We are a university lab that studies how people react to a robot that looks at them. We need a 3D-printed humanoid torso with a moving head, for a desk.

1. Two units a year. Students repair them with hand tools.
2. At most 200 mm wide, 180 mm deep and 400 mm high in every head position, and at most 1.5 kg.
3. It stands loose on a desk that slopes by up to 8°. It also bolts to our stand from below: four M4 screws on a 50 mm square.
4. The head turns at least 80° to each side and nods at least 20° up and down from level. A sweep of 160° takes at most 1 s.
5. It sees a face in a dark room and measures the distance to a person up to 1 m away.
6. A chest display shows a picture at least 25 mm square.
7. Our software runs on the Raspberry Pi 3 boards that we hold (85 x 56 mm, M2.5 holes on 58 x 49 mm). One goes inside.
8. Supply: 12 V DC from an adapter, 14 W in normal use. No mains and no battery inside.
9. One press on the body cuts the drives and leaves the computer running. Nothing moves again until the operator commands it. A palm laid on the chest must not trigger it.
10. A scuffed outer cover can be changed without touching drives or wiring. The head's sensors come away with the head, their leads attached.
11. Arms may follow. Leave a free opening at least 50 mm wide and 100 mm high in each flank.
12. Indoor use, in rooms up to 25 °C.
13. Bought parts and material: at most €500 a unit. There is no money for tooling.

The maker is a small 3D-printing workshop. Its enclosed printer builds up to 250 mm in each direction, and one person does the assembly.

## Design

**What the head asks of the body**

The head carries a camera, lamps and a distance sensor. I allow 0.27 kg for it and 0.03 kg for the neck. If its centre of mass stays within 20 mm of the nod axis, holding it takes 0.27 x 9.81 x 0.02 = 0.05 N m.

A 160° sweep in 1 s is easy for a hobby servo at 330°/s: 160/330 + 0.1 s of ramp = 0.6 s. The ramp is the harder case, because the torso may stand loose. Reaching 330°/s (5.8 rad/s) in 0.1 s is 58 rad/s². With 0.3 kg at about 48 mm radius of gyration, that takes 0.04 N m. The sole's grip is about 1.25 x 9.81 x 0.3 x 0.04 = 0.15 N m. An 8° slope uses up 1.7 N of its 3.6 N, which leaves about 0.08 N m, so the body stays put.

**Main choices**

| Question | Chosen | Set aside | Reason |
|---|---|---|---|
| Body | One structure under thin covers | Front and back shells that carry the load | Changing a scuffed shell would mean stripping out the drives |
| Nod drive | Servo inside the head | Servo in the torso with a pushrod | The turn servo occupies the axis; a rod beside it would be dragged round by the turn |
| Head support | Fork with a pivot opposite the servo | One arm | One arm would hang 2.6 N at 27 mm, or 0.07 N m, sideways on the servo's shaft |
| Leads to the head | Loop of cable | Slip ring | The turn is only 180° in all, and the servo fills the centre |
| Supply | Separate converters for computer and servos | One 5 V rail | The stop must cut one and spare the other |
| Making | Filament printing | Injection moulding | Two units a year cannot pay for moulds for 17 printed shapes |

**Dividing up 400 mm**

The deck is 218 mm above the desk and the nod axis 73 mm above the deck. The crown rises about 72 mm over that axis, which makes about 363 mm. At 218 mm the torso structure prints in one piece in the 250 mm machine, so no joint lies between neck and stand.

Its wall is 8 mm, with a 10 mm floor and deck. It is printed half filled and has windows under the front covers, to keep the mass down. The sole reaches 37 mm ahead of the turn axis before the belly rises at 40°. That forward edge is what keeps a loose torso from tipping over its face. Four M4 inserts in the sole take the stand's screws.

**Two direct drives**

| Axis | Needed | Servo, lasting / stalled |
|---|---|---|
| Turn | 0.04 N m to accelerate | 0.32 / 0.95 N m |
| Nod | 0.05 N m to hold, 0.04 N m to accelerate | 0.32 / 0.95 N m |

Both use the same standard metal-geared servo with a position signal, so one spare serves both; for the nod its lead and its position wire are lengthened to 500 mm. The turn servo stands in the deck, and its own two ball bearings carry the head. On an 8° slope the tilting load on them is 0.3 x 9.81 x (0.02 + 0.061 x sin 8°) = 0.08 N m, too little to justify another neck bearing.

The neck bracket is screwed to the turn horn. A driver reaches the horn screws from above, through holes in the crossbar. Between foot and crossbar, a 22 x 15 mm window leaves two legs, 4 mm wide and 20 mm deep. A stalled turn servo loads each with 0.95/0.026 = 37 N. Over half the leg's 15 mm height that is 274 N mm on 267 mm³, or about 1 MPa.

In the fork's left arm the nod horn sits in a saddle 2 mm deep. In the right arm, a 4 x 10 x 4 mm flanged bearing runs on a shoulder screw that floats 1 mm each way. Only the horn fixes the head sideways, so print tolerances do not bend the shaft.

**Heat behind the eyes**

An infrared camera between two lamps sees in the dark. With the lamps on, the camera board gives off 1.3 W, and I estimate 57 to 72 °C at its mounting posts in a 25 °C room. PLA softens at about 55 °C, so the head structure is ABS, good to about 80 °C. Everything else printed is PLA, the cheaper and easier material.

| Pieces | Material and process | What it asks of the shape |
|---|---|---|
| Torso structure | PLA, filament, standing | Supports come out through the back window |
| Neck bracket | PLA, filament, lying on its front | Layers run along both arms; bearing seat reamed |
| Nod cradle | PLA, filament, on its back | Layers run along tab plate and cheek |
| Electronics tray | PLA, filament, flat | Standoffs on one side only |
| Head structure | ABS, filament, enclosure shut | Level rear rim; supports leave by the neck |
| Ten covers | PLA, filament | 2 mm wall for the most part, 2.6 mm at the ears; torso covers upright, for level layer lines |
| Display bezel | PLA, filament, face down | Flat front |
| Chest disc | PLA, filament, solid | Bore reamed; M2 tapped through its middle |
| Power board | FR4, two-layer circuit board | Four screw holes |

**Power, and a stop that stays stopped**

The chest disc caps a latching switch that breaks the feed to the servos' 5.5 V converter. The computer's 5.1 V converter stays on. The disc's top lies 0.6 mm below the chest's face in an 18 mm hole, so a fingertip works it and a flat palm should not.

Releasing the disc restarts nothing: the servos' converter also needs a fresh start signal from the computer. Each servo has a resettable fuse that holds 1.1 A and trips from 1.95 A. A blocked servo should draw at least 2.35 A. The power board's circuit is specified but not in the model yet; it must be drawn before release.

The computer, a servo controller and the power board share one upright tray, which goes in through the back. The display is a 1.54 inch electronic paper.

**Three leads across two joints**

The servo lead with its position wire, the camera's USB cable and the distance sensor's cable are tied at the nape, the fork and the tray. They therefore cross one joint at a time. A flat camera ribbon would not bear the turn, hence USB. The deck has a 24 mm way for them; the largest plug measures 22.4 mm over its corners.

**Putting it together, and taking the head off**

1. Inserts, supply jack and stop switch go into the torso structure, then the loaded tray.
2. The turn servo, its horn and the neck bracket follow.
3. The nod servo in its cradle drops into the fork.
4. The head structure, with its sensors wired, is screwed down onto the cradle.
5. The display and its bezel go in. The leads drop through the deck and are plugged in from the back. The covers go on last.

For a repair, the crown and back covers come off, two plugs are drawn, the ties are cut and four M3 screws release the head structure. The nod servo stays on the fork. The ten covers use 34 identical M2 screws. Before the chest cover comes off, one of its own screws draws off the disc.

**Check against the brief**

| Need | Verdict |
|---|---|
| Two a year, hand tools | Met; the torso structure alone may print for over 80 hours |
| Size | Met: 174 x 154 x about 363 mm, within 200 x 180 x 400 mm, head at any angle |
| 1.5 kg | Met by estimate, 1.25 kg; weigh the first unit |
| 8° slope | To be tested; about 11° estimated in the worst pose |
| Stand | Met: four M4 on 50 x 50 mm |
| Head range | Met: 90° to each side, 27° up and down (80° and 20° asked); with the head fully turned and fully lowered, the chin passes close over the shoulder |
| Sweep in 1 s | To be tested; 0.6 s calculated |
| Dark room, distance to 1 m | To be tested |
| Display | Met: 27.6 mm picture in a 28 mm window |
| Raspberry Pi 3 | Met: 85 x 56 mm, M2.5 inserts on 58 x 49 mm |
| 12 V, 14 W | 12 V met by specification, with no mains or battery inside; 14 W to be tested. The electronics take about 6.5 W, which leaves 7.5 W for servos and losses |
| Stop and restart | To be tested with the lab's software, with the head turned by hand during the stop, and with a palm on the chest |
| Covers and head removable | Met, though drawing off the chest disc is to be tested. It must come off before the chest cover, and in its hole it lies too deep for fingers to grip, so it has an M2 thread through its middle, 5.9 - 3.6 = 2.3 mm long. A 5 mm cover screw reaches 5 - 2.3 = 2.7 mm past the thread and pushes the disc that far off the plunger, which it grips over 3.6 mm; the screw's head then serves to pull it off the last 0.9 mm |
| Flank openings | Met overall: 56 x 122 mm with round ends, of which the belly cover hides at most the lowest 13 mm, so 109 mm stay free. The full 50 mm of width is free over only 91 mm; if the lab wants it over 100 mm, the opening must be lengthened |
| 25 °C room | To be tested at the camera's posts, and at the PLA tray and servo mounts, which must be ABS too if they near 55 °C |
| Build size | Met: tallest piece about 220 mm |
| €500 | Not costed: a priced parts list is due before release; served by PLA, two identical hobby servos and no moulds |

**Weak spots that stay open**

- The disc is no emergency stop in the sense of a machine's mushroom button. The lab must say whether it needs one.
- The servos have no brake. Whether their gears hold the head's 0.05 N m after a stop is to be tested; if not, it needs a counterweight.
- The controller alone keeps the angle limits; there are no outer stops. They have to be added.
- A servo load between 1.1 and 1.95 A may or may not trip its fuse, so the software must cut a servo that stays off its target.
- A knock on the head goes into the servos' gears and bearings. How hard a knock to expect is to be asked of the lab.
- With a position wire broken, or its plug on the wrong pins of the servo controller, the head can still snap back on restart. The plugs are marked, but not keyed. They must be keyed, and a resistor on each input must make a broken wire read out of range, so that the software refuses to start.

**A head that snaps back**

With servos that report no position, a head turned by hand during a stop would go back at full speed on restart and could catch a finger between chin and shoulder, even where hands are told to stay off. Both servos therefore have a position signal. They are dearer, and each has one more wire, which runs beside its lead to a spare input of the servo controller.

The signal is there only while the servos have power. On restart the software therefore powers them without pulses, which leaves an analogue servo limp, reads both positions, sends these as the first targets and ramps from where the head stands. Before release, this is to be tested for jerks with the head turned by hand to each end.

design.py (build123d, millimetres) builds the pieces and their assembly, and ends with product, the parts list, where each made piece names the folder of its shop programs. Its other words: bodies: what moves as one, the first standing still; joins: how the copies of a body hold; joints: a tree, each at 0 in the pose drawn; holds_by: the pair that keeps a setting, or hand, or load; flexible: thin and springy; cables: drawn only; order: each copy with the way it comes from, and how far; show: about six seconds of the product at work; in_place: wound, tied or threaded where it sits; yearly: how many are made in a year; spec: the ratings, loads, sizes and flows of such a product; turn: leaves its place by turning; drives: what moves each axis; tools: tool points with their payload. Part 1 of 3:

FILE: design.py
"""A printed humanoid: torso, neck and head. The back faces -y, the robot's right is +x."""
import math
from functools import cache

from build123d import *


# Covers and their screws. Depths are measured inward from the outer skin.
WALL = 2
EDGE_R, LIP_R = 0.8, 0.5  # round the covers' edges, and the lips of their slots
HEAD_SEAT = 1.2  # floor of the screw heads' counterbores
BOSS_SEAT = 2.5  # where a cover's pad meets the structure's boss
STRUCTURE_DEPTH = 2.8
PAD_D, BOSS_D, BOSS_LENGTH = 5.6, 7, 6.5
INSERT_LENGTH = 4  # brass heat-set inserts, in holes of d + 1
CLEARANCE = {2: 2.4, 2.5: 2.9, 3: 3.4}
COUNTERBORE = {2: 4.3, 3: 6.2}
LEAD_IN = 0.4
PLAY = 0.3  # a side, round what is pushed into a printed pocket
WIDE_PLAY = 0.5  # where two prints' tolerances add up
BOARD = 1.6

# Axes
TURN_Z = 230  # face of the turn horn
NOD_Z = 291
NOD_POSE = 22
TURN_RANGE, NOD_RANGE = (-90, 90), (-27 - NOD_POSE, 27 - NOD_POSE)

# Torso skin. z; half width; y of the front, its fullness; y of the widest line;
# then the back: flange corner (x, y), foot of the bevel (x, y), edge of the panel (x, y), y of its middle.
TORSO_ROWS = [
    (-14, 53, 44, 3.8, -8, 52.5, -39, 47, -42, 41, -47, -52),
    (2, 61, 53, 3.6, -8, 60.5, -37, 53.5, -41, 47, -48, -54),
    (18, 69, 61, 3.4, -8, 68.5, -32, 57, -39.5, 49, -49.5, -56),
    (34, 77, 66, 3.1, -8, 76.5, -27.5, 60, -38, 51, -51, -58),
    (50, 84, 70, 2.8, -7, 84, -25, 62.5, -37.5, 53.5, -52.5, -60),
    (64, 86.5, 74, 2.9, -5, 86.5, -24.5, 64.5, -37, 55.5, -53.5, -61),
    (80, 85.5, 78, 3, 1, 85, -25.5, 66, -36.5, 57.5, -54, -62),
    (98, 84, 80.5, 3.3, 9, 83, -27, 67.5, -36, 59, -54, -62),
    (118, 83.5, 79.5, 3.3, 13, 82, -28, 68.5, -35, 59.5, -54, -62),
    (140, 83, 75.5, 3.3, 13, 81, -27, 70.5, -34, 59, -54, -61.5),
    (160, 81.5, 67, 3.1, 11, 78.5, -24, 71.5, -32, 58.5, -53, -60),
    (176, 78.5, 58, 2.7, 8, 76, -19, 70, -32, 58, -51, -57.5),
    (189, 73.5, 47, 2.3, 5, 70.5, -16, 65, -32, 55, -48.5, -54.5),
    (201, 60.5, 36.5, 1.8, 2, 57.5, -16, 54, -32, 48, -45.5, -51),
    (211, 50, 26.5, 1.9, -1, 48, -17, 46.5, -32, 42, -43.5, -48),
    (220, 42.5, 16.5, 2.3, -6, 41.5, -20, 40.5, -32, 36.5, -41.5, -45),
    (227, 36.5, 8, 2.7, -11, 36, -22, 35, -31, 31, -39.5, -42.5)]
CREASES = {1: 5, 2: 2, 3: 3}  # how softly the panel's edge, the bevel's foot and the flange's corner turn

# Rounded bodies. z; half width; y of front and back; their fullness; y of the widest line.
TAIL_ROWS = [(-10, 31, -35, -65, 2, 3.4, -47), (6, 30, -35, -66.5, 2, 3.4, -47), (19, 28.5, -35, -67.5, 2, 3.4, -47), (29, 25.5, -36, -66.5, 2, 3.2, -48),
             (35, 19.5, -39, -62, 2, 3, -49), (37.5, 10, -44, -54, 2, 2.6, -49)]
HEAD_ROWS = [  # about the nod axis, with the head level
    (-44, 6, 66, 56, 2.2, 2.3, 61), (-42, 21, 70, 31, 2.2, 2.4, 46), (-33, 35, 73.5, -2, 2.2, 2.6, 28), (-17, 42.5, 77, -34, 2.4, 2.9, 11.5),
    (1, 47, 75.5, -50, 2.6, 2.9, 2), (21, 47.5, 69, -54, 2.8, 2.7, 2.5), (39, 45, 62.5, -48, 3.1, 2.6, 5), (53, 40.5, 47.5, -31, 3.2, 2.6, 9.5),
    (62, 28.5, 33.5, -9, 3.2, 2.7, 14), (64, 6, 20.5, 10.5, 2.7, 2.6, 15.5)]

# The right half of each cover's outline on its skin: (x, y, z), with a fourth size at a corner for its rounding.
CHEST_LINE = [(0, 79, 82), (14, 79, 82), (25, 79, 84), (33, 79, 93), (39, 78, 109), (43.5, 75, 130), (45, 71, 146), (48.5, 64, 158), (55, 56, 166), (61, 45, 174),
              (68, 28, 183), (73.5, 10, 188), (75.5, -3, 191, 2), (60, -3, 202), (44, -3, 218.5, 2), (42, 7, 217.5), (39.5, 16, 211.5), (34, 25, 206), (24, 32.5, 202), (11, 36.5, 200), (0, 37.5, 199.5)]
BELLY_LINE = [(0, 61, 18), (20, 60, 18), (40.5, 57.5, 17.5, 3), (58, 52.5, 34), (71, 45, 52), (77, 37, 57.5, 5), (81, 12, 52), (82, -16, 47, 2), (86.5, -14, 66, 2), (85, 10, 68.5),
              (83.5, 35, 72, 3), (81.5, 46, 84), (80, 50.5, 98), (80, 50, 112), (79.5, 49.5, 127), (75, 55, 136),
              (63, 66, 138), (46.5, 74, 132.5, 2), (44, 76, 120), (41, 78, 107), (35, 79, 91), (26, 79, 81.5), (14, 79, 79.5), (0, 79, 79.5)]
UPPER_BACK_LINE = [(0, -62, 105), (30, -60, 105.2), (59.5, -54, 105.4, 3), (68.3, -36, 108.8, 3), (77.8, -30, 115.5, 3), (77.4, -29, 140, 2),
                   (74, -31, 143.3, 2), (73.3, -29, 171, 2), (75.5, -22, 172.5, 2), (73.5, -14, 185), (74, 0, 190), (73.5, 13, 188, 2), (60, 13, 202), (41, 13, 217, 2), (42, 2, 219), (42.5, -15, 219.5),
                   (40, -34, 219.5), (33, -42, 219), (21, -44, 218.5, 4), (13, -46, 214), (0, -47, 212.2)]
LOWER_BACK_LINE = [(0, -52, -8), (30, -50, -8), (54.5, -39, -6, 3), (73, -29, 30), (83.5, -21, 49), (87, -18, 61), (85, -22, 70), (81.5, -27, 84), (79, -29.5, 98), (77.5, -30, 109.5, 4), (68.2, -36, 106, 3),
                   (59.5, -54, 102.8, 3), (30, -60, 102.6), (0, -62, 102.5)]
FACE_LINE = [(0, 77, -7.3), (17, 75.5, -7.3), (31.5, 65, -6.8), (40.5, 49, -4.7), (44, 36, -2.2), (45.5, 27, 1), (46.5, 21, 6), (47, 14, 16.5, 3), (46.5, 21.5, 22), (45.5, 27.5, 28.5),
             (44, 31.5, 37), (41.5, 32.5, 46), (37.5, 32, 54), (30, 31.5, 60), (16, 32, 62), (0, 32, 62.5)]
JAW_LINE = [(0, 77, -9.1), (17, 75.5, -9.1), (31.5, 64.5, -8.6), (40, 48.5, -6.5), (43.5, 35.5, -4), (45.5, 23.5, -0.8, 3), (44.5, 18.5, -7), (42.5, 17.5, -15), (39, 21.5, -25.5),
            (34.5, 29.5, -33.5), (28, 41, -38.5), (16, 49, -42), (0, 51, -43)]
CROWN_LINE = [(0, 30.8, 62.5), (16, 30.8, 62), (30, 30.3, 60), (37.5, 30.8, 54), (41.5, 31.3, 46), (44, 30.3, 37.2), (45.5, 26.4, 29.2), (46.5, 20.6, 22.9), (47, 13, 17.3, 3), (47, 6, 20),
              (47, 0, 21), (47, -6, 19.8), (46.5, -12, 18, 2), (45.5, -17, 24.5), (43, -23, 30), (39, -30, 34.5), (33.5, -36, 39), (25, -40, 43.5), (13, -41, 46), (0, -41, 46.7)]
REAR_LINE = [(0, -42, 45.5), (13, -42, 44.8), (25, -41, 42.3), (33.5, -37, 37.8), (39, -31, 33.4), (43, -24, 29), (45.5, -18, 23.6), (46.5, -13, 17, 2), (46.5, -18, 9.5), (45, -22, 2.5),
             (42, -24, -8.5, 3), (38.5, -30, -8), (32, -39, -6.5), (20, -45, -5.2), (0, -47, -5)]
EAR_LINE = [(47, 0.5, 19.8), (47, 9, 17.8), (47, 15, 12.5), (46.5, 19, 4.5), (45.5, 19.8, -3), (45, 15, -7.8), (45, 8, -8.2), (45.5, 3.8, -5), (46.5, 3, 1), (47, 0.3, 4.5), (46.5, -2.5, 1),
            (45.5, -4.5, -3.5), (45, -11, -6), (44, -18.5, -6), (44.5, -21.3, -0.5), (46, -17.5, 8), (46.5, -12.5, 14.8), (47, -6, 18.5)]
NECK_OPENING_LINE = [(0, -46, -3), (20, -44, -3), (32, -38, -4), (41, -24, -5), (44, -8, -5), (44.5, 14, -6, 3), (42, 18, -16), (39, 23, -25), (34.5, 30, -32), (28, 42, -37.5),
                     (16, 50, -41.5), (0, 52, -42.5)]
SKIRT_ROWS = [(0, 42.3, -29, 16), (-7, 38, -28, 13), (-20.5, 35, -26.5, 10)]  # the black skirt under the ears: z, half width, y of the nape, its corners
SKIRT_FRONT, SKIRT_ROOM = 20, (32.5, -24, 7)
SKIRT_CORNER = [(23, -30.5), (30.5, -24.5), (38, -22), (38, -30.5)]  # cut off the nape's lower corners: (x, z), with the head raised
NAPE_NOTCH = dict(x=21.5, width=11, top=-5)  # lets the cables down from the fork's lug

# Cover screws of the right half, on the skin
CHEST_SCREWS = [(0, 79, 86.5), (44.5, 63, 161.5), (56, 13, 205)]
BELLY_SCREWS = [(60.5, 68.5, 130), (53.5, 57, 35.5)]
UPPER_BACK_SCREWS = [(73.3, -32.5, 120), (57, -0.5, 205)]
LOWER_BACK_SCREWS = [(73.3, -33, 100.5)]
FACE_SCREWS = [(0, 36.5, 61), (47, 21, 12)]
JAW_SCREWS = [(0, 62, -44), (43.5, 22.5, -10.5)]
CROWN_SCREWS = [(47, 8.5, 23.5), (46, -11.5, 24)]
REAR_SCREWS = [(0, -44.5, 42), (44.5, -25.5, 8.5)]
EAR_SCREWS = [(45.5, 11.5, -3.5), (45, -15, -1.8)]

# Torso structure
DECK_Z = 218
TORSO_WALL, TORSO_PLATE = 8, 10  # one wall all round; floor and deck
FLANK_LINE = [(68, -10), (72, 42), (76, 85), (78, 125), (77, 165), (72, 195), (60, 235)]  # (x, z) of the faces for the arm mounts
SOLE_LINE = [(-56, 6), (-20, 37), (20, 37), (56, 6)]
BELLY_RISE = 40  # degrees
ARM_OPENING = dict(y=11, z=120, width=56, height=122, throat=71.5, flare=30, depth=16)
RIM_NOTCH = dict(x=73, y=-8, z=155, height=24)
BACK_WINDOW = [(44, 13), (50, 72), (50, 194)]  # (x, z); the tray goes in here
RAIL_X, RAIL_THICKNESS, SILL_Z = 39, 4, 24  # the frame across the back that carries the tray
FRONT_WINDOWS = [(0, 51, 84, 46), (31, 134, 14, 36), (56, 108, 18, 28)]  # of the right half: x, z, width, height; they lighten the wall under the front covers
SERVO_WELL = (24.6, 58, 10)  # takes the turn servo's screws, under its tabs
STAND_Y, STAND_SQUARE, STAND_INSERT = -7, 50, 8  # four M4 inserts in the sole, for a bench, a stand or the waist
JACK_AT, JACK_D, PANEL = (-63, -4, 28), 8, 3  # the supply's inlet, sunk in the left flank
NUT_WELL, NUT_HEIGHT = 19, 2  # room for a socket wrench on the jack's and the switch's nut
LUG_X, LUG_Y, LUG_TOP, LUG_WIDTH, LUG_SEAT = 40, -36, 5.7, 10, 1.2  # the lower back cover's feet
HEM_Z = 1

# Back covers. Slots: z, length and height of the narrow and the wide part.
UPPER_SLOT, LOWER_SLOT = (150.7, 111, 2.6, 66, 5.5), (59.6, 109, 1.6, 44, 3.8)
SHOULDER_SEAM_Y, SHOULDER_SEAM = 5, 0.6
SEAM_SLOT = (103.7, 55, 5)  # where the seam widens: z, length, height
RING_AT, RING_AXIS = (60.5, -29, 207.5), (0.74, -0.2, 0.64)
RING_D, RING_BORE, RING_HEIGHT, RING_EDGE, RING_BLEND = 31, 18, 19, 3, 1.2

# Chest and belly
DISPLAY_AT, DISPLAY_TILT = (0, 73.5, 153.5), 25
BAND_WIDTH, BAND_BEVEL, BAND_DEPTH = 41, 6, 10
BAND_FLAT, BAND_R, BAND_EDGE = 56, 25, 2
BAND_TOP = [(28, 206.5), (51.5, 190.5)]  # (y, z) above and below the display's flat
BAND_LOW = [(86.5, 106), (79, 76)]
WINDOW, WINDOW_BEVEL = 28, 0.6
DISC_Z, DISC_D, DISC_THICKNESS, DISC_CROWN, DISC_DEPTH = 106, 18, 4.9, 1, 6.5  # the disc is the stop button; depths under the band's face
DISC_LIP = 1  # the recess has a round rim, which leads a fingertip in
SWITCH_DEPTH, SWITCH_BUSH, SWITCH_BODY, SWITCH_TRAVEL = 16, 6, (12, 16, 15), 3
PLUNGER_D, PLUNGER_GRIP, DISC_BORE = 4, 3.6, 3.97  # the disc is reamed to a light push fit on the ribbed plunger
DISC_TAP = 1.6  # through the disc's middle, tapped M2: a cover screw draws the disc off
COLLARBONE = dict(z=176, height=1.4, below=17, above=9)  # the crease across the chest
BELLY_SLOT = [(0, 60), (16, 59.5), (31, 58.7), (38.5, 60)]  # (x, z)
BELLY_SLOT_WIDTH = 2.4
BELLY_SIDE = 45  # degrees; the side slot and the notch that follows it are cut square to this flank
BELLY_SIDE_SLOT = [(-12.8, 65.5), (-3.5, 72), (6.1, 81)]
BELLY_NOTCH = [(10.5, 85), (19, 89.5), (30, 90), (30, 100), (21.5, 98.5), (8.5, 87.5)]
WING_RIB = dict(z=62, thickness=3, y=(-10, 48))  # inside each wing; a knock sets it down on the structure's flank
BEZEL = dict(width=37, length=52, front=3, back=6.6, sink=1.6, edge=0.8, lip=0.3, notch=5)  # depths under the band's face
DISPLAY_BOARD, DISPLAY_GLASS, DISPLAY_HOLES = (33, 48), (31.8, 37.3, 1.2), (28, 43)  # Waveshare 1.54 inch module
PICTURE_OFFSET = 2.75
DISPLAY_SEAT, DISPLAY_WAY = 7.2, (22, 32, 20)

# Face
EYE_X, EYE_Z, LAMP_D, LAMP_FRONT = 26, 20.5, 19, 70
LENS_D, LENS_Z, LENS_HEIGHT = 17, 13, 6
COLLAR_D, COLLAR_FRONT, COLLAR_FOOT, COLLAR_HEIGHT = 22, 66, 29, 16  # it flares into the cheek
CAMERA_HOLE, RANGER_WINDOW, RANGER_Z = 12.6, (7.2, 5), 34.8
FOREHEAD_HOLE, FOREHEAD_HOLE_AXIS, FOREHEAD_HOLE_D = (25.5, 51, 47.5), (0.2, 0.95, 0.25), 9
MOUTH_Z, MOUTH_PITCH, MOUTH_HEIGHT, MOUTH_CENTRE = -18, 6, 2.8, (0, 25, -13)  # the slots fan out from the centre, square to the jaw
MOUTH_SLOTS = [(77, 26.5, 68, 2.6, 0.06, 0), (76, 29, 63.5, 4, 0, 0), (74.5, 28.5, 61.5, 4.4, 0, 0), (72.5, 25.5, 62.5, 3.9, 0, 0.09)]  # y of the middle; x, y and rise of the ends; share that its upper and lower edge end short
EAR_PROUD, EAR_CENTRE_Z, EAR_RAYS, EAR_RAY_PITCH = 0.6, -0.5, 6, 30
EAR_RAY = (7.3, 1.1, 15, 2.4)  # radius and width at each end

# Head structure
HEAD_WALL, CHIN_FLOOR, REAR_RIM = 2.8, -35, -1
BULKHEAD_Y, BULKHEAD_THICKNESS, BULKHEAD_Z = 36, 3, (1, 46)
SENSOR_WINDOW = [(90, 45, 3, 31), (27, 45, 31, 45), (27, 52, 45, 55)]  # width, y of its back, z of its bottom and top
CAMERA_Y, LAMP_Y, RANGER_Y = 40, 50, 59  # backs of their boards
CAMERA_HOLES = [(x, z) for x in (-10.5, 10.5) for z in (0, -12.5)]  # 25 x 24 camera board: M2 on 21 x 12.5
CAMERA_PLUG = (0, 6, 6, 4.3, 4.3)  # its USB socket, a keyed JST SH of 4 ways
LAMP_HOLES = [(-4.5, -13), (4.5, -13)]
RANGER_BOARD, RANGER_HOLES, RANGER_SOCKET = (25, 10.7), [(-10, 0), (10, 0)], (0, -2, 6, 4.3, 4.3)
RANGER_ROOM = 2.4  # over the board, which lies so close behind the face that the sensor's 35 degree cones clear its window

# Standard servo: 40.3 x 20 x 36.6, tabs 53.6 long with holes on 48 x 10, 25-tooth spline of 5.9. Heights from the horn's face.
SERVO_LENGTH, SERVO_WIDTH, SERVO_SHAFT = 40.3, 20, 10
SERVO_TOP, SERVO_TABS, SERVO_BASE = -8, -18, -44.6
TAB_LENGTH, TAB_THICKNESS, TAB_HOLES = 53.6, 2.5, (48, 10)
SPLINE_D, SPLINE_TEETH, SPLINE_TOP, SERVO_STUB = 5.9, 25, -2.5, 10
HORN_D, HORN_THICKNESS, HORN_CIRCLE, HUB_D, HUB_BOTTOM = 20, 2.5, 14, 9, -6
GROMMET, GROMMET_Z = (4, 2, 3.6), -41.5
LEAD_ROOM = 4.5  # past the grommet, for the 1.3 mm lead to bend while the servo goes in
SERVO_PILOT = 2.3  # for the tab screws

# Neck bracket. Heights from the turn horn's face.
NECK_WIDTH, NECK_DEPTH, NECK_BAR = 30, 20, 4
NECK_WINDOW = (22, 15)
FORK_INSIDE, FORK_ARM = 25, 5
FORK_OUTER_LINE = [(NECK_WIDTH / 2, 23), (22, 27.5), (FORK_INSIDE + FORK_ARM, 36)]  # (x, z)
FORK_INNER_LINE = [(11, 23), (FORK_INSIDE, 38)]
FORK_EDGE = 1.5  # the rear edges are round where the cables pass
HORN_PILOT, FOOT_PILOT, FOOT_GAP = HORN_D + 0.3, 1, 10  # the foot's recess centres it on the turn horn
SADDLE_DEPTH, SADDLE_TOP = 2, -5  # the nod horn drops into a saddle in the left arm
BEARING_D, BEARING_WIDTH, BEARING_BORE, BEARING_INNER_D, FLANGE_D, FLANGE_WIDTH = 10, 4, 4, 5.6, 11.6, 0.8  # MF104
BEARING_SEAT = BEARING_D - 0.03  # reamed to a light press fit
PIVOT_FLOAT = 1  # the pivot's shoulder slides so far each way in the bearing: only the horn fixes the head sideways
HORN_SCREW_SEAT = 2.5  # plastic under the horn screws' heads

# Nod cradle, about the nod axis
CRADLE_WIDTH, CRADLE_PLATE, CRADLE_ROOF, CRADLE_TOP = 30, 7.5, 41, 48
CRADLE_SCREWS = [(x, y) for x in (-14, 14) for y in (-9, 9)]
CRADLE_BOSS_D, CRADLE_SPIGOT, CRADLE_SCREW_Z = 9, 1, 51
CHEEK = 4  # leaves room for a case that reaches 29 under its tabs

# Electronics tray. On it x runs to the robot's right and y up; the boards face the back.
TRAY_Y, TRAY_THICKNESS, STANDOFF = -24, 3, 4
TRAY_LINE = [(42.5, 14), (49, 72), (49, 179), (36, 179), (33, 166)]  # its right half
TRAY_WINDOWS = [(-20, 116, 36, 44), (0, 46, 60, 32), (-23, 76, 28, 11)]  # air for the computer and the converters; leads and memory card
TRAY_SCREWS, TRAY_POST_D, TRAY_POST_LENGTH = [(-43.5, 174), (43.5, 174), (-25, 19), (25, 19)], 9, 8
COMPUTER_AT, COMPUTER, COMPUTER_HOLES = (-20, 125.5), (85, 56), [(x, y) for x in (-39, 19) for y in (-24.5, 24.5)]  # Raspberry Pi: M2.5 on 58 x 49
CONTROLLER_AT, CONTROLLER, CONTROLLER_HOLES = (34.5, 99), (28, 46), [(-3.5, 20), (-3.5, -20)]
POWER_AT, POWER, POWER_HOLES = (0, 46), (84, 46), [(x, y) for x in (-38, 38) for y in (-19, 19)]
USB_GRIP, USB_GRIP_OFFSET = (22, 8, 10), 3  # the angled type A plug's moulding, and how far it lies beside the shell
USB_A, USB_MINI, USB_MICRO = (12, 4.5, 9), (6.8, 3, 6), (6.85, 1.8, 4)  # shells of the USB type A, mini-B and micro-B plugs: width, height, depth in the socket
PITCH, PIN, CONTACT_GRIP, HEADER_BASE, PLUG_HEIGHT = 2.54, 0.64, 0.04, 2.5, 14  # 0.1 inch pin headers
GPIO_AT, GPIO_COLUMNS, GPIO_KEY = (-10, 24.5), 20, (4, 14, 25)  # these spare supply and ground pins are cut off, and the plugs are blind there: each fits one way only
SENSOR_PINS, COMPUTER_PINS = (1, 6), (9, 40)  # first and last pin of the head's own small plug, and of the torso's
SERVO_HEADER_X, SERVO_TERMINAL = 10, (-10, -16)
POWER_PLUGS = {"J1": (-29, 17), "J2": (-19, 15), "J3": (37, 2.5), "J4": (30, -12.5),  # supply, stop switch, turn servo, computer
               "J5": (28.3, 2.5), "J6": (35.5, -4), "J7": (-10.5, -2)}  # nod servo, pulses from the servo controller, start and sense lines

# The head's cables are tied to the nape, to a lug on the fork and to the tray
TIE_SPAN, TIE_LOOP, TIE_STRAP = 6, 9.5, (1, 2.5)
NAPE_TIE_X, TRAY_TIE_AT = -15, (16, 156)
LUG_TIE_AT, TIE_LUG = (20.3, 43), (4, 7)  # (x, z) on the neck bracket; the lug's thickness and height
CABLE_WAY = dict(x=25.5, y=-24, d=24, r=2)  # through the deck, with round mouths; the camera's USB plug, 22.4 over its corners, drops straight through
OVER_TRAY_Z = 187  # the plugs cross to the back at this height

UP = (Align.CENTER, Align.CENTER, Align.MIN)
DOWN = (Align.CENTER, Align.CENTER, Align.MAX)


# ---------------------------------------------------------------- skins

def faired(rows, steps):
    """More rows between the given ones, on a smooth curve through them."""
    poles = list(rows)
    for _ in range(20):
        for i in range(1, len(rows) - 1):
            poles[i] = [(6 * v - a - b) / 4 for v, a, b in zip(rows[i], poles[i - 1], poles[i + 1])]
    return [[(1 - t) * a + t * b + t * (1 - t) * ((2 - t) * (p - a) + (1 + t) * (q - b)) for a, b, p, q in zip(rows[i], rows[i + 1], poles[i], poles[i + 1])]
            for i in range(len(rows) - 1) for t in (k / steps for k in range(steps))] + [rows[-1]]


def quadrant(z, half, end, fullness, mid, count):
    """Points of a quarter section, from the widest line round to the centre plane."""
    swell = 3 / (2 + math.cos(math.pi / 2 / count))
    turns = [(math.cos(k * math.pi / 2 / count), math.sin(k * math.pi / 2 / count)) for k in range(count + 1)]
    return [Vector(half * c * r, mid + (end - mid) * s * r, z) for c, s in turns for r in [swell * (abs(c) ** fullness + s ** fullness) ** (-1 / fullness)]]


def both_sides(half):
    """A closed ring from its right half, which starts and ends on the centre plane."""
    return [*half, *((-x, *rest) for x, *rest in map(tuple, half[-2:0:-1]))]


def closed_curve(points, corners):
    """A smooth closed curve along the points, which turns tightly at the corners {index: rounding}."""
    poles = []
    for i, p in enumerate(points):
        before, after = (p + (q - p) * min(corners.get(i, 0) / (q - p).length, 0.35) for q in (points[i - 1], points[(i + 1) % len(points)]))
        poles += [before, p, after] if i in corners else [p]
    return Wire([Edge.make_bspline(poles, range(len(poles) + 1), 3, periodic=True)])


def lofted(rings, depth, corners=None):
    """The solid through the rings of points, its surface moved inward by depth (a size, or a function of the point)."""
    sections = []
    for k, ring in enumerate(rings):
        below, above, moved = rings[max(k - 1, 0)], rings[min(k + 1, len(rings) - 1)], []
        for i, p in enumerate(ring):
            along = (p - ring[i - 1]).normalized() + (ring[(i + 1) % len(ring)] - p).normalized()
            moved.append(p - along.cross(above[i] - below[i]).normalized() * (depth(p) if callable(depth) else depth) * 2 / along.length)
        if k in (0, len(rings) - 1):
            level = sum(p.Z for p in moved) / len(moved)
            moved = [Vector(p.X, p.Y, level) for p in moved]
        sections.append(closed_curve(moved, corners or {}))
    return Solid.make_loft(sections)


def rounded_body(rows, depth=0, steps=3, count=8):
    halves = [quadrant(z, half, back, rear, mid, count)[::-1] + quadrant(z, half, front, fore, mid, count)[1:] for z, half, front, back, fore, rear, mid in faired(rows, steps)]
    return lofted([[Vector(p) for p in both_sides(half)] for half in halves], depth)


@cache
def torso_skin(depth=0):
    rings = []
    for z, half, front, fullness, mid, x3, y3, x2, y2, x1, y1, back in faired(TORSO_ROWS, 2):
        rear = [(0, back, z), (x1 / 2, back + (y1 - back) / 5, z), (x1, y1, z), (x2, y2, z), (x3, y3, z)]
        rings.append([Vector(p) for p in both_sides(rear + quadrant(z, half, front, fullness, mid, 7))])
    return lofted(rings, depth, {i: r for k, r in CREASES.items() for i in (k + 1, len(rings[0]) - k - 1)})


@cache
def head_skin(depth=0):
    return rounded_body(HEAD_ROWS, depth)


def chest_relief(p):
    """How far the chest lies under the plain skin: it rises to a crease at the collarbones."""
    rise = p.Z - COLLARBONE["z"]
    return -COLLARBONE["height"] * max(1 - abs(rise) / COLLARBONE["above" if rise > 0 else "below"], 0)


def face_relief(p):
    """How far the face lies under the plain skin: a raised panel up the forehead, sunk temples, a brow and a low swell round each eye."""
    def ramp(v, start, end):
        t = min(max((v - start) / (end - start), 0), 1)
        return t * t * (3 - 2 * t)
    x, from_eye = abs(p.X), math.hypot(abs(p.X) - EYE_X, p.Z - EYE_Z)
    forehead = ramp(p.Z, 28, 40) * ramp(p.Y, 39, 46)
    panel, temple = ramp(x, 18, 11), ramp(x, 11, 18) * ramp(x, 38, 28) * ramp(from_eye, 17, 23)
    brow = ramp(from_eye, 13, 18) * ramp(from_eye, 27, 18) * ramp(x, 22, 34) * ramp(p.Z, 10, 24)
    return forehead * (0.5 * temple - 1.3 * panel) + ramp(p.Y, 38, 46) * (-1.2 * brow - 0.9 * ramp(x, 24, 36) * ramp(from_eye, 24, 14))


def wedge(line, apex, axis, reach=170):
    """All that lies within a cover's outline as seen from a point inside the body, so that the cover's edge stands square to its skin."""
    apex, axis, points = Vector(apex), Vector(axis).normalized(), [Vector(p[:3]) for p in line]

    def leg(i, j):
        j %= len(line)
        own, other = (min(line[k][3] / (points[j] - points[i]).length, 0.5) if len(line[k]) > 3 else None for k in (i, j))
        return points[i] + (points[j] - points[i]) * (own or 1 - (other or 0.5))

    def far(*poles):
        depths = [(p - apex).dot(axis) / reach for p in poles]
        poles = [apex + (p - apex) / depth for p, depth in zip(poles, depths)]
        return Edge.make_bezier(*poles, weights=depths) if len(poles) > 2 else Edge.make_line(*poles)

    edges = []
    for i, p in enumerate(points):
        end, start = leg(i, i + 1), leg((i + 1) % len(line), i)
        edges += [far(leg(i, i - 1), p, end)] + ([far(end, start)] if (end - start).length > 0.001 else [])
    return Solid.make_loft([Vertex(apex), Wire(edges)], ruled=True)


def cover_blank(skin, line, apex, axis, edge=EDGE_R):
    """The solid under a cover, with the cover's outer edge rounded."""
    with BuildPart() as blank:
        add(skin)
        add(wedge(line, apex, axis), mode=Mode.INTERSECT)
        flanks = [f for f in blank.faces() if any((Vector(v) - apex).length < 0.01 for v in f.vertices())]
        if edge:
            fillet([e for f in flanks for e in f.edges() if e.distance_to(apex) > 1], edge)
    return blank.part


def seat(skin, point):
    """The place on the skin nearest to the point, with z outward."""
    face = min(skin.faces(), key=lambda f: f.distance_to(point))
    at = face.closest_points(point)[0]
    return Plane(at, z_dir=face.normal_at(at)).location


def seats(skin, points, sides=(1, -1)):
    return [seat(skin, (side * x, y, z)) for x, y, z in points for side in (sides if x else (1,))]


def sunk(places, depth):
    return [place * Pos(0, 0, -depth) for place in places]


def pattern(place, points, z=0):
    return [place * Pos(x, y, z) for x, y in points]


def grid(width, length):
    return [(x * width / 2, y * length / 2) for x in (-1, 1) for y in (-1, 1)]


# ---------------------------------------------------------------- places

HEAD = Pos(0, 0, NOD_Z) * Rot(NOD_POSE, 0, 0)
TURN_SERVO = Pos(0, 0, TURN_Z)
ACROSS = Plane((-FORK_INSIDE - SADDLE_DEPTH, 0, 0), x_dir=(0, 1, 0), z_dir=(-1, 0, 0)).location  # the nod servo, from the nod axis
PIVOT = Plane((FORK_INSIDE, 0, 0), x_dir=(0, 1, 0), z_dir=(1, 0, 0)).location
FORK = Pos(0, 0, NOD_Z)
FORWARD = Plane((0, 0, 0), x_dir=(-1, 0, 0), z_dir=(0, 1, 0)).location  # on it y is up and z points out of the face
CHEST_WINDOW = Pos(DISPLAY_AT) * Rot(DISPLAY_TILT, 0, 0) * FORWARD
DISPLAY = CHEST_WINDOW * Pos(0, -PICTURE_OFFSET)
DISC = Pos(0, 86.2, DISC_Z) * Rot(-5, 0, 0) * FORWARD
TRAY = Plane((0, TRAY_Y, 0), x_dir=(1, 0, 0), z_dir=(0, -1, 0)).location
CAMERA = FORWARD * Pos(0, EYE_Z, CAMERA_Y)
LAMPS = pattern(FORWARD, [(-EYE_X, EYE_Z), (EYE_X, EYE_Z)], LAMP_Y)
RANGER = FORWARD * Pos(0, RANGER_Z, RANGER_Y)
SWITCH_PLACE = DISC * Pos(0, 0, -SWITCH_DEPTH)  # the shoulders of switch and jack, with z outward
JACK_PLACE = Plane(JACK_AT, x_dir=(0, 1, 0), z_dir=(-1, 0, 0)).location * Pos(0, 0, -PANEL)
COMPUTER_PLACE, POWER_PLACE, CONTROLLER_PLACE = Pos(*COMPUTER_AT, STANDOFF) * Rot(0, 0, 90), Pos(*POWER_AT, STANDOFF), Pos(*CONTROLLER_AT, STANDOFF)
COMPUTER_PORTS = [Plane((44.5, y, BOARD + z), x_dir=(0, -1, 0), z_dir=(1, 0, 0)).location for y in (1, 19) for z in (12, 3.5)]
COMPUTER_INLET = Plane((-32, -28.75, BOARD + 1.4), x_dir=(-1, 0, 0), z_dir=(0, -1, 0)).location
CONTROLLER_PORT = Plane((-10, CONTROLLER[1] / 2, BOARD + 2), x_dir=(1, 0, 0), z_dir=(0, 1, 0)).location
NAPE_TIE = Pos(NAPE_TIE_X, SKIRT_ROWS[0][2], -TIE_SPAN / 2) * Rot(0, 90, 0) * Rot(0, 0, 180)  # on a tie, z runs along the cables and y to its head
LUG_TIE = Pos(LUG_TIE_AT[0], TIE_LUG[0] - NECK_DEPTH / 2, LUG_TIE_AT[1])
TRAY_TIE = Pos(*TRAY_TIE_AT, -TRAY_THICKNESS) * Rot(-90, 0, 0)

SERVO_SCREWS = [(x, y - SERVO_SHAFT) for x, y in grid(*TAB_HOLES[::-1])]
HORN_SCREWS = grid(*[HORN_CIRCLE * math.cos(math.radians(45))] * 2)
SENSOR_POSTS = [*pattern(CAMERA, CAMERA_HOLES), *(p for lamp in LAMPS for p in pattern(lamp, LAMP_HOLES)), *pattern(RANGER, RANGER_HOLES)]
DISPLAY_POSTS = pattern(DISPLAY, grid(*DISPLAY_HOLES), -DISPLAY_SEAT)
TRAY_POSTS = pattern(TRAY, TRAY_SCREWS, -TRAY_THICKNESS)
BOARD_POSTS = [*pattern(COMPUTER_PLACE, COMPUTER_HOLES), *pattern(POWER_PLACE, POWER_HOLES)]
CONTROLLER_POSTS = pattern(CONTROLLER_PLACE, CONTROLLER_HOLES)
CRADLE_POSTS = pattern(Location(), CRADLE_SCREWS, CRADLE_TOP - CRADLE_SPIGOT)
LUG_POSTS = [Pos(x, LUG_Y, LUG_TOP) * Rot(180, 0, 0) for x in (LUG_X, -LUG_X)]
STAND_POSTS = [Pos(x, y + STAND_Y) * Rot(180, 0, 0) for x, y in grid(STAND_SQUARE, STAND_SQUARE)]
PIVOT_POST = PIVOT * Pos(0, 0, -PIVOT_FLOAT)


@cache
def torso_seats():
    return {name: seats(torso_skin(), points) for name, points in
            (("Chest cover", CHEST_SCREWS), ("Belly cover", BELLY_SCREWS), ("Upper back cover", UPPER_BACK_SCREWS), ("Lower back cover", LOWER_BACK_SCREWS))}


@cache
def head_seats():
    return {name: seats(head_skin(), points, sides) for name, points, sides in
            (("Face cover", FACE_SCREWS, (1, -1)), ("Jaw cover", JAW_SCREWS, (1, -1)), ("Crown cover", CROWN_SCREWS, (1, -1)), ("Rear head cover", REAR_SCREWS, (1, -1)),
             ("Right ear", EAR_SCREWS, (1,)), ("Left ear", EAR_SCREWS, (-1,)))}


def every(groups):
    return [place for group in groups.values() for place in group]


# ---------------------------------------------------------------- features that the prints share

def screw_seats(places):
    """In a cover: a pad behind, a clearance hole and a counterbore for each M2 screw."""
    with Locations(*sunk(places, BOSS_SEAT)):
        Cylinder(PAD_D / 2, BOSS_SEAT - HEAD_SEAT, align=UP)
        Cylinder(CLEARANCE[2] / 2, 12, mode=Mode.SUBTRACT)
    with Locations(*sunk(places, HEAD_SEAT)):
        Cylinder(COUNTERBORE[2] / 2, 8, align=UP, mode=Mode.SUBTRACT)


def insert_holes(places, d, spare=1, length=INSERT_LENGTH):
    """Holes for heat-set inserts of thread d, with room under the screw's tip."""
    with Locations(*places):
        Cylinder((d + 1) / 2, length + spare, align=DOWN, mode=Mode.SUBTRACT)


def cover_bosses(places, spare=1):
    """In a structure: a flat-topped boss with an insert's hole under each cover screw."""
    with Locations(*sunk(places, BOSS_SEAT)):
        Cylinder(BOSS_D / 2, BOSS_LENGTH, align=DOWN)
    insert_holes(sunk(places, BOSS_SEAT), 2, spare)


def lips(cover, skin):
    """The edges in which the last feature meets the cover's outer skin."""
    return [e for e in cover.edges(Select.NEW) if skin.shell().distance_to(e @ 0.5) < 0.01]


def stepped_slot(z, length, height, middle_length, middle_height):
    with BuildSketch(Plane.XZ.offset(40)) as slot:
        with Locations((0, z)):
            if length:
                RectangleRounded(length, height, height / 3)
            RectangleRounded(middle_length, middle_height, 1.5)
    extrude(slot.sketch, 40, mode=Mode.SUBTRACT)


def servo_pocket(place, length):
    """The case's window, the notch that passes its grommet with the lead, and pilots for the four tab screws."""
    with Locations(place * Pos(0, 0, SERVO_TABS + 1)):
        with Locations((0, -SERVO_SHAFT)):
            Box(SERVO_WIDTH + 2 * PLAY, SERVO_LENGTH + 2 * PLAY, length, align=DOWN, mode=Mode.SUBTRACT)
        with Locations((0, SERVO_LENGTH / 2 - SERVO_SHAFT)):
            Box(GROMMET[0] + 2 * PLAY, 2 * (GROMMET[1] + LEAD_ROOM), length, align=DOWN, mode=Mode.SUBTRACT)
        with Locations(*SERVO_SCREWS):
            Cylinder(SERVO_PILOT / 2, length, align=DOWN, mode=Mode.SUBTRACT)
    with BuildSketch(Plane(place * Pos(0, -SERVO_SHAFT, SERVO_TABS - LEAD_IN))) as mouth:
        Rectangle(SERVO_WIDTH + 2 * PLAY, SERVO_LENGTH + 2 * PLAY)
    extrude(mouth.sketch, LEAD_IN, taper=-45, mode=Mode.SUBTRACT)


def tie_slots(place, sides=(1, -1)):
    """Through a wall, for a cable tie's strap."""
    with Locations(*pattern(place, [(side * ((TIE_SPAN + TIE_STRAP[0]) / 2 + PLAY), 0) for side in sides])):
        Box(TIE_STRAP[0] + 2 * PLAY, 2 * TIE_LOOP, TIE_STRAP[1] + 2 * PLAY, mode=Mode.SUBTRACT)


def panel_seat(place, body):
    """A flat piece of wall for a part that is put through from inside and held by an M8 nut in a well."""
    with Locations(place):
        Cylinder(NUT_WELL / 2 + 2, PANEL + 1, align=UP)
        Cylinder(body / 2 + 1, 10, align=DOWN, mode=Mode.SUBTRACT)
        Cylinder(JACK_D / 2 + 0.2, PANEL, align=UP, mode=Mode.SUBTRACT)
        Cone(JACK_D / 2 + 0.2 + LEAD_IN, JACK_D / 2 + 0.2, LEAD_IN, align=UP, mode=Mode.SUBTRACT)
        with Locations((0, 0, PANEL)):
            Cylinder(NUT_WELL / 2, 20, align=UP, mode=Mode.SUBTRACT)


# ---------------------------------------------------------------- torso

def torso_form(wall=0, plate=0):
    """The structure's outside or, with a wall and a plate, the room inside it."""
    with BuildPart() as form:
        add(torso_skin(STRUCTURE_DEPTH + wall))
        with BuildSketch(Plane.XZ) as front_view:
            Polygon(*((x - wall, z) for x, z in FLANK_LINE), *((wall - x, z) for x, z in FLANK_LINE[::-1]), align=None)
            fillet([v for v in front_view.vertices() if 0 < v.Y < DECK_Z], 60)
            with Locations((0, DECK_Z / 2)):
                Rectangle(200, DECK_Z - 2 * plate, mode=Mode.INTERSECT)
        extrude(amount=100, both=True, mode=Mode.INTERSECT)
        for a, b in zip(SOLE_LINE, SOLE_LINE[1:]):
            split(bisect_by=Plane(Plane(a, x_dir=Vector(b) - Vector(a), z_dir=(0, 0, 1)).location * Rot(BELLY_RISE, 0, 0)).offset(wall))
    return form.part


def make_torso_structure():
    outside, room = torso_form(), torso_form(TORSO_WALL, TORSO_PLATE)
    rails = Plane(TRAY).offset(-TRAY_THICKNESS)
    with BuildPart() as cable_way:
        with BuildSketch(Plane.XZ):
            Rectangle(CABLE_WAY["d"] / 2 + CABLE_WAY["r"], 3 * TORSO_PLATE, align=(Align.MIN, Align.CENTER))
            with Locations((CABLE_WAY["d"] / 2, 0)):
                RectangleRounded(4 * CABLE_WAY["r"], TORSO_PLATE, CABLE_WAY["r"], align=(Align.MIN, Align.CENTER), mode=Mode.SUBTRACT)
        revolve(axis=Axis.Z)
    with BuildPart() as structure:
        add(outside)
        with BuildPart(mode=Mode.SUBTRACT):
            add(room)
            # Rails and sill for the tray, the way for the head's cables, and the turn servo's well
            with BuildSketch(rails) as frame:
                Rectangle(200, DECK_Z, align=(Align.CENTER, Align.MIN))
                with Locations((0, SILL_Z)):
                    RectangleRounded(2 * RAIL_X, DECK_Z, 8, align=(Align.CENTER, Align.MIN), mode=Mode.SUBTRACT)
            extrude(frame.sketch, -RAIL_THICKNESS, mode=Mode.SUBTRACT)
            with Locations(*TRAY_POSTS):
                Cylinder(TRAY_POST_D / 2 - PLAY, TRAY_POST_LENGTH, align=DOWN, mode=Mode.SUBTRACT)
            with Locations((CABLE_WAY["x"], CABLE_WAY["y"], DECK_Z - TORSO_PLATE / 2)):
                add(cable_way.part)
            with Locations(TURN_SERVO * Pos(0, -SERVO_SHAFT, SERVO_TABS)):
                Box(*SERVO_WELL, align=DOWN, mode=Mode.SUBTRACT)
        # Openings for the arm mounts, and the notch in their rear rims
        with BuildPart(mode=Mode.SUBTRACT):
            with BuildSketch(Plane.YZ.offset(ARM_OPENING["throat"])) as opening:
                with Locations((ARM_OPENING["y"], ARM_OPENING["z"])):
                    SlotOverall(ARM_OPENING["height"], ARM_OPENING["width"], rotation=90)
            extrude(amount=10, taper=-ARM_OPENING["flare"])
            extrude(opening.sketch, -ARM_OPENING["depth"])
            mirror(about=Plane.YZ)
        with Locations(*((side * (RIM_NOTCH["x"] + 10), RIM_NOTCH["y"] - 20, RIM_NOTCH["z"]) for side in (1, -1))):
            Box(20, 40, RIM_NOTCH["height"], mode=Mode.SUBTRACT)
        with BuildSketch(rails) as window:
            Polygon(*BACK_WINDOW, *((-x, z) for x, z in BACK_WINDOW[::-1]), align=None)
            fillet(window.vertices().group_by(Axis.Y)[-1], 10)
        extrude(amount=50, mode=Mode.SUBTRACT)
        with BuildSketch(Plane.XZ.offset(-42)):
            for x, z, width, height in FRONT_WINDOWS:
                with Locations((x, z)):
                    RectangleRounded(width, height, 6)
            mirror(about=Plane.YZ)
        extrude(amount=-50, mode=Mode.SUBTRACT)
        panel_seat(JACK_PLACE, 11)
        panel_seat(SWITCH_PLACE, math.hypot(*SWITCH_BODY[:2]))
        # The turn servo, sunk to its tabs
        with BuildSketch(Plane(TURN_SERVO * Pos(0, -SERVO_SHAFT, SERVO_TABS + 4))) as recess:
            Rectangle(SERVO_WIDTH + 6 * PLAY, TAB_LENGTH + 2 * PLAY)
        extrude(amount=4, taper=-25, mode=Mode.SUBTRACT)
        extrude(recess.sketch, -4, mode=Mode.SUBTRACT)
        servo_pocket(TURN_SERVO, 34)
        # The display's seat, with a window for its plug
        with Locations(DISPLAY * Pos(0, 0, -DISPLAY_SEAT)):
            Box(BEZEL["width"], BEZEL["length"], 7, align=DOWN)
            Box(BEZEL["width"] + 2 * PLAY, BEZEL["length"] + 2 * PLAY, 10, align=UP, mode=Mode.SUBTRACT)
            Box(*DISPLAY_WAY, align=DOWN, mode=Mode.SUBTRACT)
        insert_holes(DISPLAY_POSTS, 2)
        # Pockets in the underside for the lower back cover's feet
        with Locations(*LUG_POSTS):
            Cylinder(BOSS_D / 2, BOSS_LENGTH, align=DOWN)
            with Locations((0, 10)):
                Box(LUG_WIDTH + 2 * PLAY, 20 + LUG_WIDTH + 2 * PLAY, 10, align=UP, mode=Mode.SUBTRACT)
        insert_holes(LUG_POSTS, 2)
        insert_holes(TRAY_POSTS, 3, 2)
        insert_holes(STAND_POSTS, 4, 4, STAND_INSERT)
        cover_bosses(every(torso_seats()))
    return structure.part


def band_profile(drop):
    """Side view of the chest's raised band, lowered by drop."""
    flat = [(CHEST_WINDOW * Pos(0, along)).position for along in (BAND_FLAT / 2, -BAND_FLAT / 2)]
    line = [*BAND_TOP, *((p.Y, p.Z) for p in flat), *BAND_LOW]
    with BuildSketch() as profile:
        Polygon((10, 200), (10, 76), *((y - drop, z - drop * (z - 110) / 110) for y, z in line[::-1]), align=None)
        fillet([v for v in profile.vertices() if 90 < v.Y < 195], BAND_R)
    return profile.face()


def make_chest_cover():
    apex, axis = (0, -10, 135), (0, 1, 0.6)
    with BuildPart() as band:
        loft([Plane.YZ.offset(x) * band_profile(drop) for x, drop in
              ((-BAND_WIDTH / 2 - BAND_BEVEL, BAND_DEPTH), (-BAND_WIDTH / 2, 0), (BAND_WIDTH / 2, 0), (BAND_WIDTH / 2 + BAND_BEVEL, BAND_DEPTH))], ruled=True)
        fillet([e for e in band.edges() if all(abs(abs(v.X) - BAND_WIDTH / 2) < 0.01 and v.Y > 20 for v in e.vertices())], BAND_EDGE)
    with BuildPart() as cover:
        add(torso_skin(chest_relief))
        add(band.part)
        add(wedge(both_sides(CHEST_LINE), apex, axis), mode=Mode.INTERSECT)
        add(torso_skin(WALL), mode=Mode.SUBTRACT)
        split(bisect_by=Plane.ZX.offset(SHOULDER_SEAM_Y + SHOULDER_SEAM / 2))
        with Locations(DISPLAY * Pos(0, 0, -WALL)):
            Box(BEZEL["width"] + 4 * PLAY, BEZEL["length"] + 4 * PLAY, 15, align=DOWN, mode=Mode.SUBTRACT)  # room for the bezel
        with BuildSketch(Plane(CHEST_WINDOW).offset(-WINDOW_BEVEL)) as window:
            Rectangle(WINDOW, WINDOW)
        extrude(amount=2 * WINDOW_BEVEL, taper=-45, mode=Mode.SUBTRACT)
        extrude(window.sketch, -WALL, mode=Mode.SUBTRACT)
        with Locations(DISC):
            Cylinder(DISC_D / 2, 24, mode=Mode.SUBTRACT)
        fillet(lips(cover, band.part), DISC_LIP)
        screw_seats(torso_seats()["Chest cover"])
    return cover.part


def make_chest_disc():
    with BuildPart() as disc:
        r = DISC_D / 2 - WIDE_PLAY
        with BuildSketch(Plane.XZ):
            with BuildLine():
                Polyline((0, DISC_THICKNESS + DISC_CROWN), (0, 0), (r, 0), (r, DISC_THICKNESS))
                TangentArc((0, DISC_THICKNESS + DISC_CROWN), (r, DISC_THICKNESS), tangent=(1, 0))
            make_face()
        revolve(axis=Axis.Z)
        Cylinder(DISC_BORE / 2, PLUNGER_GRIP, align=UP, mode=Mode.SUBTRACT)
        Cone(DISC_BORE / 2 + LEAD_IN, DISC_BORE / 2, LEAD_IN, align=UP, mode=Mode.SUBTRACT)
        Hole(DISC_TAP / 2)
    return disc.part


def make_belly_cover():
    flank = Plane.XZ.rotated((0, 0, -BELLY_SIDE)).offset(-75)
    with BuildPart() as ribs:
        with BuildSketch(Plane.XZ.offset(-WING_RIB["y"][0])):
            with Locations((0, WING_RIB["z"])):
                Rectangle(200, WING_RIB["thickness"], align=(Align.CENTER, Align.MIN))
            Polygon(*((x + WIDE_PLAY, z) for x, z in FLANK_LINE), *((-x - WIDE_PLAY, z) for x, z in FLANK_LINE[::-1]), align=None, mode=Mode.SUBTRACT)
        extrude(amount=WING_RIB["y"][1] - WING_RIB["y"][0], dir=(0, 1, 0))
        add(torso_skin(WALL / 2), mode=Mode.INTERSECT)
    with BuildPart() as cover:
        add(cover_blank(torso_skin(), both_sides(BELLY_LINE), (0, -45, 85), (0, 1, 0), 0))
        add(torso_skin(WALL), mode=Mode.SUBTRACT)
        add(ribs.part)
        with BuildSketch(Plane.XZ.offset(-44)):
            SlotArc(Edge.make_spline([Vector(-x, z) for x, z in BELLY_SLOT[:0:-1]] + [Vector(p) for p in BELLY_SLOT]), BELLY_SLOT_WIDTH)
        extrude(amount=-50, mode=Mode.SUBTRACT)
        fillet(lips(cover, torso_skin()), LIP_R)
        with BuildPart(mode=Mode.SUBTRACT):
            with BuildSketch(flank):
                SlotArc(Edge.make_three_point_arc(*BELLY_SIDE_SLOT), BELLY_SLOT_WIDTH)
            extrude(amount=-30)
            mirror(about=Plane.YZ)
        fillet(lips(cover, torso_skin()), LIP_R)
        with BuildPart(mode=Mode.SUBTRACT):
            with BuildSketch(flank) as notch:
                Polygon(*BELLY_NOTCH, align=None)
                fillet(notch.vertices(), 1.2)
            extrude(amount=-30)
            mirror(about=Plane.YZ)
        screw_seats(torso_seats()["Belly cover"])
    return cover.part

def make_upper_back_cover():
    with BuildPart() as rings:
        with Locations(Plane(RING_AT, z_dir=RING_AXIS)):
            Cylinder(RING_D / 2, RING_HEIGHT, align=DOWN)
            Cylinder(RING_BORE / 2, RING_HEIGHT, align=DOWN, mode=Mode.SUBTRACT)
        fillet(rings.faces().sort_by(Axis(RING_AT, RING_AXIS))[-1].edges(), RING_EDGE)
        mirror(about=Plane.YZ)
    with BuildPart() as cover:
        add(cover_blank(torso_skin(), both_sides(UPPER_BACK_LINE), (0, 25, 125), (0, -1, 0.5), 0))
        add(rings.part)
        fillet([e for e in lips(cover, torso_skin()) if e.length > math.pi * RING_D], RING_BLEND)
        add(torso_skin(WALL), mode=Mode.SUBTRACT)
        split(bisect_by=Plane.ZX.offset(SHOULDER_SEAM_Y - SHOULDER_SEAM / 2), keep=Keep.BOTTOM)
        stepped_slot(*UPPER_SLOT)
        fillet(lips(cover, torso_skin()), LIP_R)
        stepped_slot(SEAM_SLOT[0], 0, 0, *SEAM_SLOT[1:])
        screw_seats(torso_seats()["Upper back cover"])
    return cover.part


def make_lower_back_cover():
    with BuildPart() as cover:
        add(cover_blank(torso_skin(), both_sides(LOWER_BACK_LINE), (0, 45, 70), (0, -1, 0), 0))
        add(rounded_body(TAIL_ROWS))
        add(torso_skin(WALL), mode=Mode.SUBTRACT)
        add(rounded_body(TAIL_ROWS, WALL), mode=Mode.SUBTRACT)
        split(bisect_by=Plane.XY.offset(HEM_Z))
        stepped_slot(*LOWER_SLOT)
        fillet(lips(cover, torso_skin()), LIP_R)
        stepped_slot(SEAM_SLOT[0], 0, 0, *SEAM_SLOT[1:])
        with BuildPart():  # two feet, screwed to the structure's underside
            with Locations(*(place * Pos(0, 10) for place in LUG_POSTS)):
                Box(LUG_WIDTH, 20 + LUG_WIDTH, LUG_TOP - HEM_Z, align=UP)
            add(torso_skin(WALL / 2), mode=Mode.INTERSECT)
        with Locations(*(place * Pos(0, 0, LUG_SEAT) for place in LUG_POSTS)):
            Cylinder(CLEARANCE[2] / 2, 10, mode=Mode.SUBTRACT)
            Cylinder(COUNTERBORE[2] / 2, 10, align=UP, mode=Mode.SUBTRACT)
        screw_seats(torso_seats()["Lower back cover"])
    return cover.part


def make_display_bezel():
    with BuildPart() as bezel:
        with BuildSketch(Plane.XY.offset(-BEZEL["front"])):
            RectangleRounded(BEZEL["width"], BEZEL["length"], 3)
            with Locations((0, PICTURE_OFFSET)):
                Rectangle(WINDOW + 0.6, WINDOW + 0.6, mode=Mode.SUBTRACT)
        extrude(amount=BEZEL["front"] - BEZEL["back"])
        chamfer(bezel.faces().sort_by(Axis.Z)[-1].outer_wire().edges(), BEZEL["edge"])
        chamfer(bezel.faces().sort_by(Axis.Z)[-1].inner_wires()[0].edges(), BEZEL["lip"])
        with Locations((0, BEZEL["length"] / 2, -BEZEL["front"])):
            Cylinder(BEZEL["notch"] / 2, BEZEL["sink"], align=DOWN, mode=Mode.SUBTRACT)
        with Locations((0, 0, BOARD - DISPLAY_SEAT)):
            Box(DISPLAY_BOARD[0] + 2 * PLAY, DISPLAY_BOARD[1] + 2 * PLAY, 5, align=DOWN, mode=Mode.SUBTRACT)
            Box(DISPLAY_BOARD[0] + 2 * PLAY, DISPLAY_GLASS[1] + 2 * PLAY, DISPLAY_GLASS[2] + WIDE_PLAY, align=UP, mode=Mode.SUBTRACT)
        with Locations(*pattern(Location(), grid(*DISPLAY_HOLES), -BEZEL["front"])):
            CounterBoreHole(CLEARANCE[2] / 2, COUNTERBORE[2] / 2, BEZEL["sink"])
    return bezel.part


def make_electronics_tray():
    with BuildPart() as tray:
        with BuildSketch() as plate:
            Polygon(*TRAY_LINE, *((-x, y) for x, y in TRAY_LINE[::-1]), align=None)
            fillet(plate.vertices(), 3)
            for x, y, width, height in TRAY_WINDOWS:
                with Locations((x, y)):
                    RectangleRounded(width, height, 3, mode=Mode.SUBTRACT)
            with Locations(*TRAY_SCREWS):
                Circle(CLEARANCE[3] / 2, mode=Mode.SUBTRACT)
        extrude(amount=-TRAY_THICKNESS)
        with Locations(*BOARD_POSTS, *CONTROLLER_POSTS):
            Cylinder(BOSS_D / 2, STANDOFF, align=DOWN)
        insert_holes(BOARD_POSTS, 2.5, 1.4)
        insert_holes(CONTROLLER_POSTS, 2)
        tie_slots(TRAY_TIE)
    return tray.part


def make_power_board():
    with BuildPart() as board:
        with BuildSketch():
            Rectangle(*POWER)
            with Locations(*POWER_HOLES):
                Circle(2.7 / 2, mode=Mode.SUBTRACT)
        extrude(amount=BOARD)
    return board.part


# ---------------------------------------------------------------- neck

def make_neck_bracket():
    """About the turn horn's face."""
    axis, outside = NOD_Z - TURN_Z, FORK_INSIDE + FORK_ARM
    top, floor = axis + NECK_DEPTH / 2, FORK_INNER_LINE[0][1]
    horn, pivot = Pos(0, 0, axis) * ACROSS, Pos(0, 0, axis) * PIVOT
    with BuildPart() as bracket:
        with BuildSketch(Plane.XZ) as front_view:
            Polygon((0, -FOOT_PILOT), (NECK_WIDTH / 2, -FOOT_PILOT), *FORK_OUTER_LINE, (outside, top), (0, top), align=None)
            fillet([v for v in front_view.vertices() if v.X > 1 and 1 < v.Y < axis], 7)
            mirror(about=Plane.YZ)
        extrude(amount=NECK_DEPTH / 2, both=True)
        fillet([e for e in bracket.faces().sort_by(Axis.Y)[0].edges() if 0 < e.center().Z < axis], FORK_EDGE)
        with BuildSketch(Plane.XZ) as gap:
            Polygon((0, floor), *FORK_INNER_LINE, (FORK_INSIDE, top - 2 * LEAD_IN), (FORK_INSIDE + 2 * LEAD_IN, top), (0, top), align=None)
            fillet([v for v in gap.vertices() if v.X > 1 and v.Y < axis], 7)
            mirror(about=Plane.YZ)
            with Locations((0, NECK_BAR + NECK_WINDOW[1] / 2)):
                RectangleRounded(*NECK_WINDOW, 0.8)
        extrude(amount=NECK_DEPTH / 2, both=True, mode=Mode.SUBTRACT)
        with BuildSketch(Plane.YZ):
            with Locations((0, top)):
                Polygon((NECK_DEPTH / 2, -5), (NECK_DEPTH / 2, 0), (NECK_DEPTH / 2 - 5, 0), align=None)
            mirror(about=Plane.YZ)
        extrude(amount=outside, both=True, mode=Mode.SUBTRACT)
        # The foot's recess for the turn horn, and the saddle for the nod horn
        Cylinder(HORN_PILOT / 2, FOOT_PILOT, align=DOWN, mode=Mode.SUBTRACT)
        Box(FOOT_GAP, NECK_DEPTH, FOOT_PILOT, align=DOWN, mode=Mode.SUBTRACT)
        with Locations((0, 0, -FOOT_PILOT)):
            Cone(HORN_PILOT / 2 + PLAY, HORN_PILOT / 2, PLAY, align=UP, mode=Mode.SUBTRACT)
        with Locations(horn * Rot(0, 0, 180)):
            Cylinder(HORN_PILOT / 2, SADDLE_DEPTH, align=DOWN, mode=Mode.SUBTRACT)
            with Locations((0, SADDLE_TOP)):
                Box(2 * NECK_DEPTH, NECK_DEPTH, SADDLE_DEPTH, align=(Align.CENTER, Align.MIN, Align.MAX), mode=Mode.SUBTRACT)
        chamfer(bracket.edges().filter_by(Axis.Y).group_by(Axis.Z)[-1].sort_by(Axis.X)[1], LEAD_IN)
        # The lug in the right arm's crook, to which the head's cables are tied
        with BuildSketch(Plane.XZ.offset(NECK_DEPTH / 2)) as lug:
            x, z = LUG_TIE_AT[0] - TIE_SPAN / 2, LUG_TIE_AT[1] + TIE_LUG[1] / 2
            Polygon((x, floor + FORK_ARM), (FORK_INSIDE + 1, FORK_INNER_LINE[1][1] - 1), (FORK_INSIDE + 1, z), (x, z), align=None)
            fillet(lug.vertices().group_by(Axis.Y)[-1].sort_by(Axis.X)[0], 1.5)
        extrude(amount=-TIE_LUG[0])
        tie_slots(LUG_TIE, (1,))
        # Screws of both horns; those of the foot are reached through the crossbar
        for place in (Location(), horn):
            with Locations(*pattern(place, HORN_SCREWS)):
                Cylinder(CLEARANCE[3] / 2, HORN_SCREW_SEAT, align=UP, mode=Mode.SUBTRACT)
            with Locations(*pattern(place, HORN_SCREWS, HORN_SCREW_SEAT)):
                Cylinder(COUNTERBORE[3] / 2, 26, align=UP, mode=Mode.SUBTRACT)
            with Locations(place):
                Cylinder(COUNTERBORE[3] / 2, NECK_BAR + 1, align=UP, mode=Mode.SUBTRACT)
        # The pivot bearing goes into a reamed seat from outside, up to its flange
        with Locations(pivot):
            Cylinder(BEARING_SEAT / 2, FORK_ARM, align=UP, mode=Mode.SUBTRACT)
            with Locations((0, 0, BEARING_WIDTH - FLANGE_WIDTH)):
                Cylinder(FLANGE_D / 2 + PLAY, FORK_ARM, align=UP, mode=Mode.SUBTRACT)
                Cone(BEARING_SEAT / 2, BEARING_SEAT / 2 + PLAY, PLAY, align=DOWN, mode=Mode.SUBTRACT)
    return bracket.part
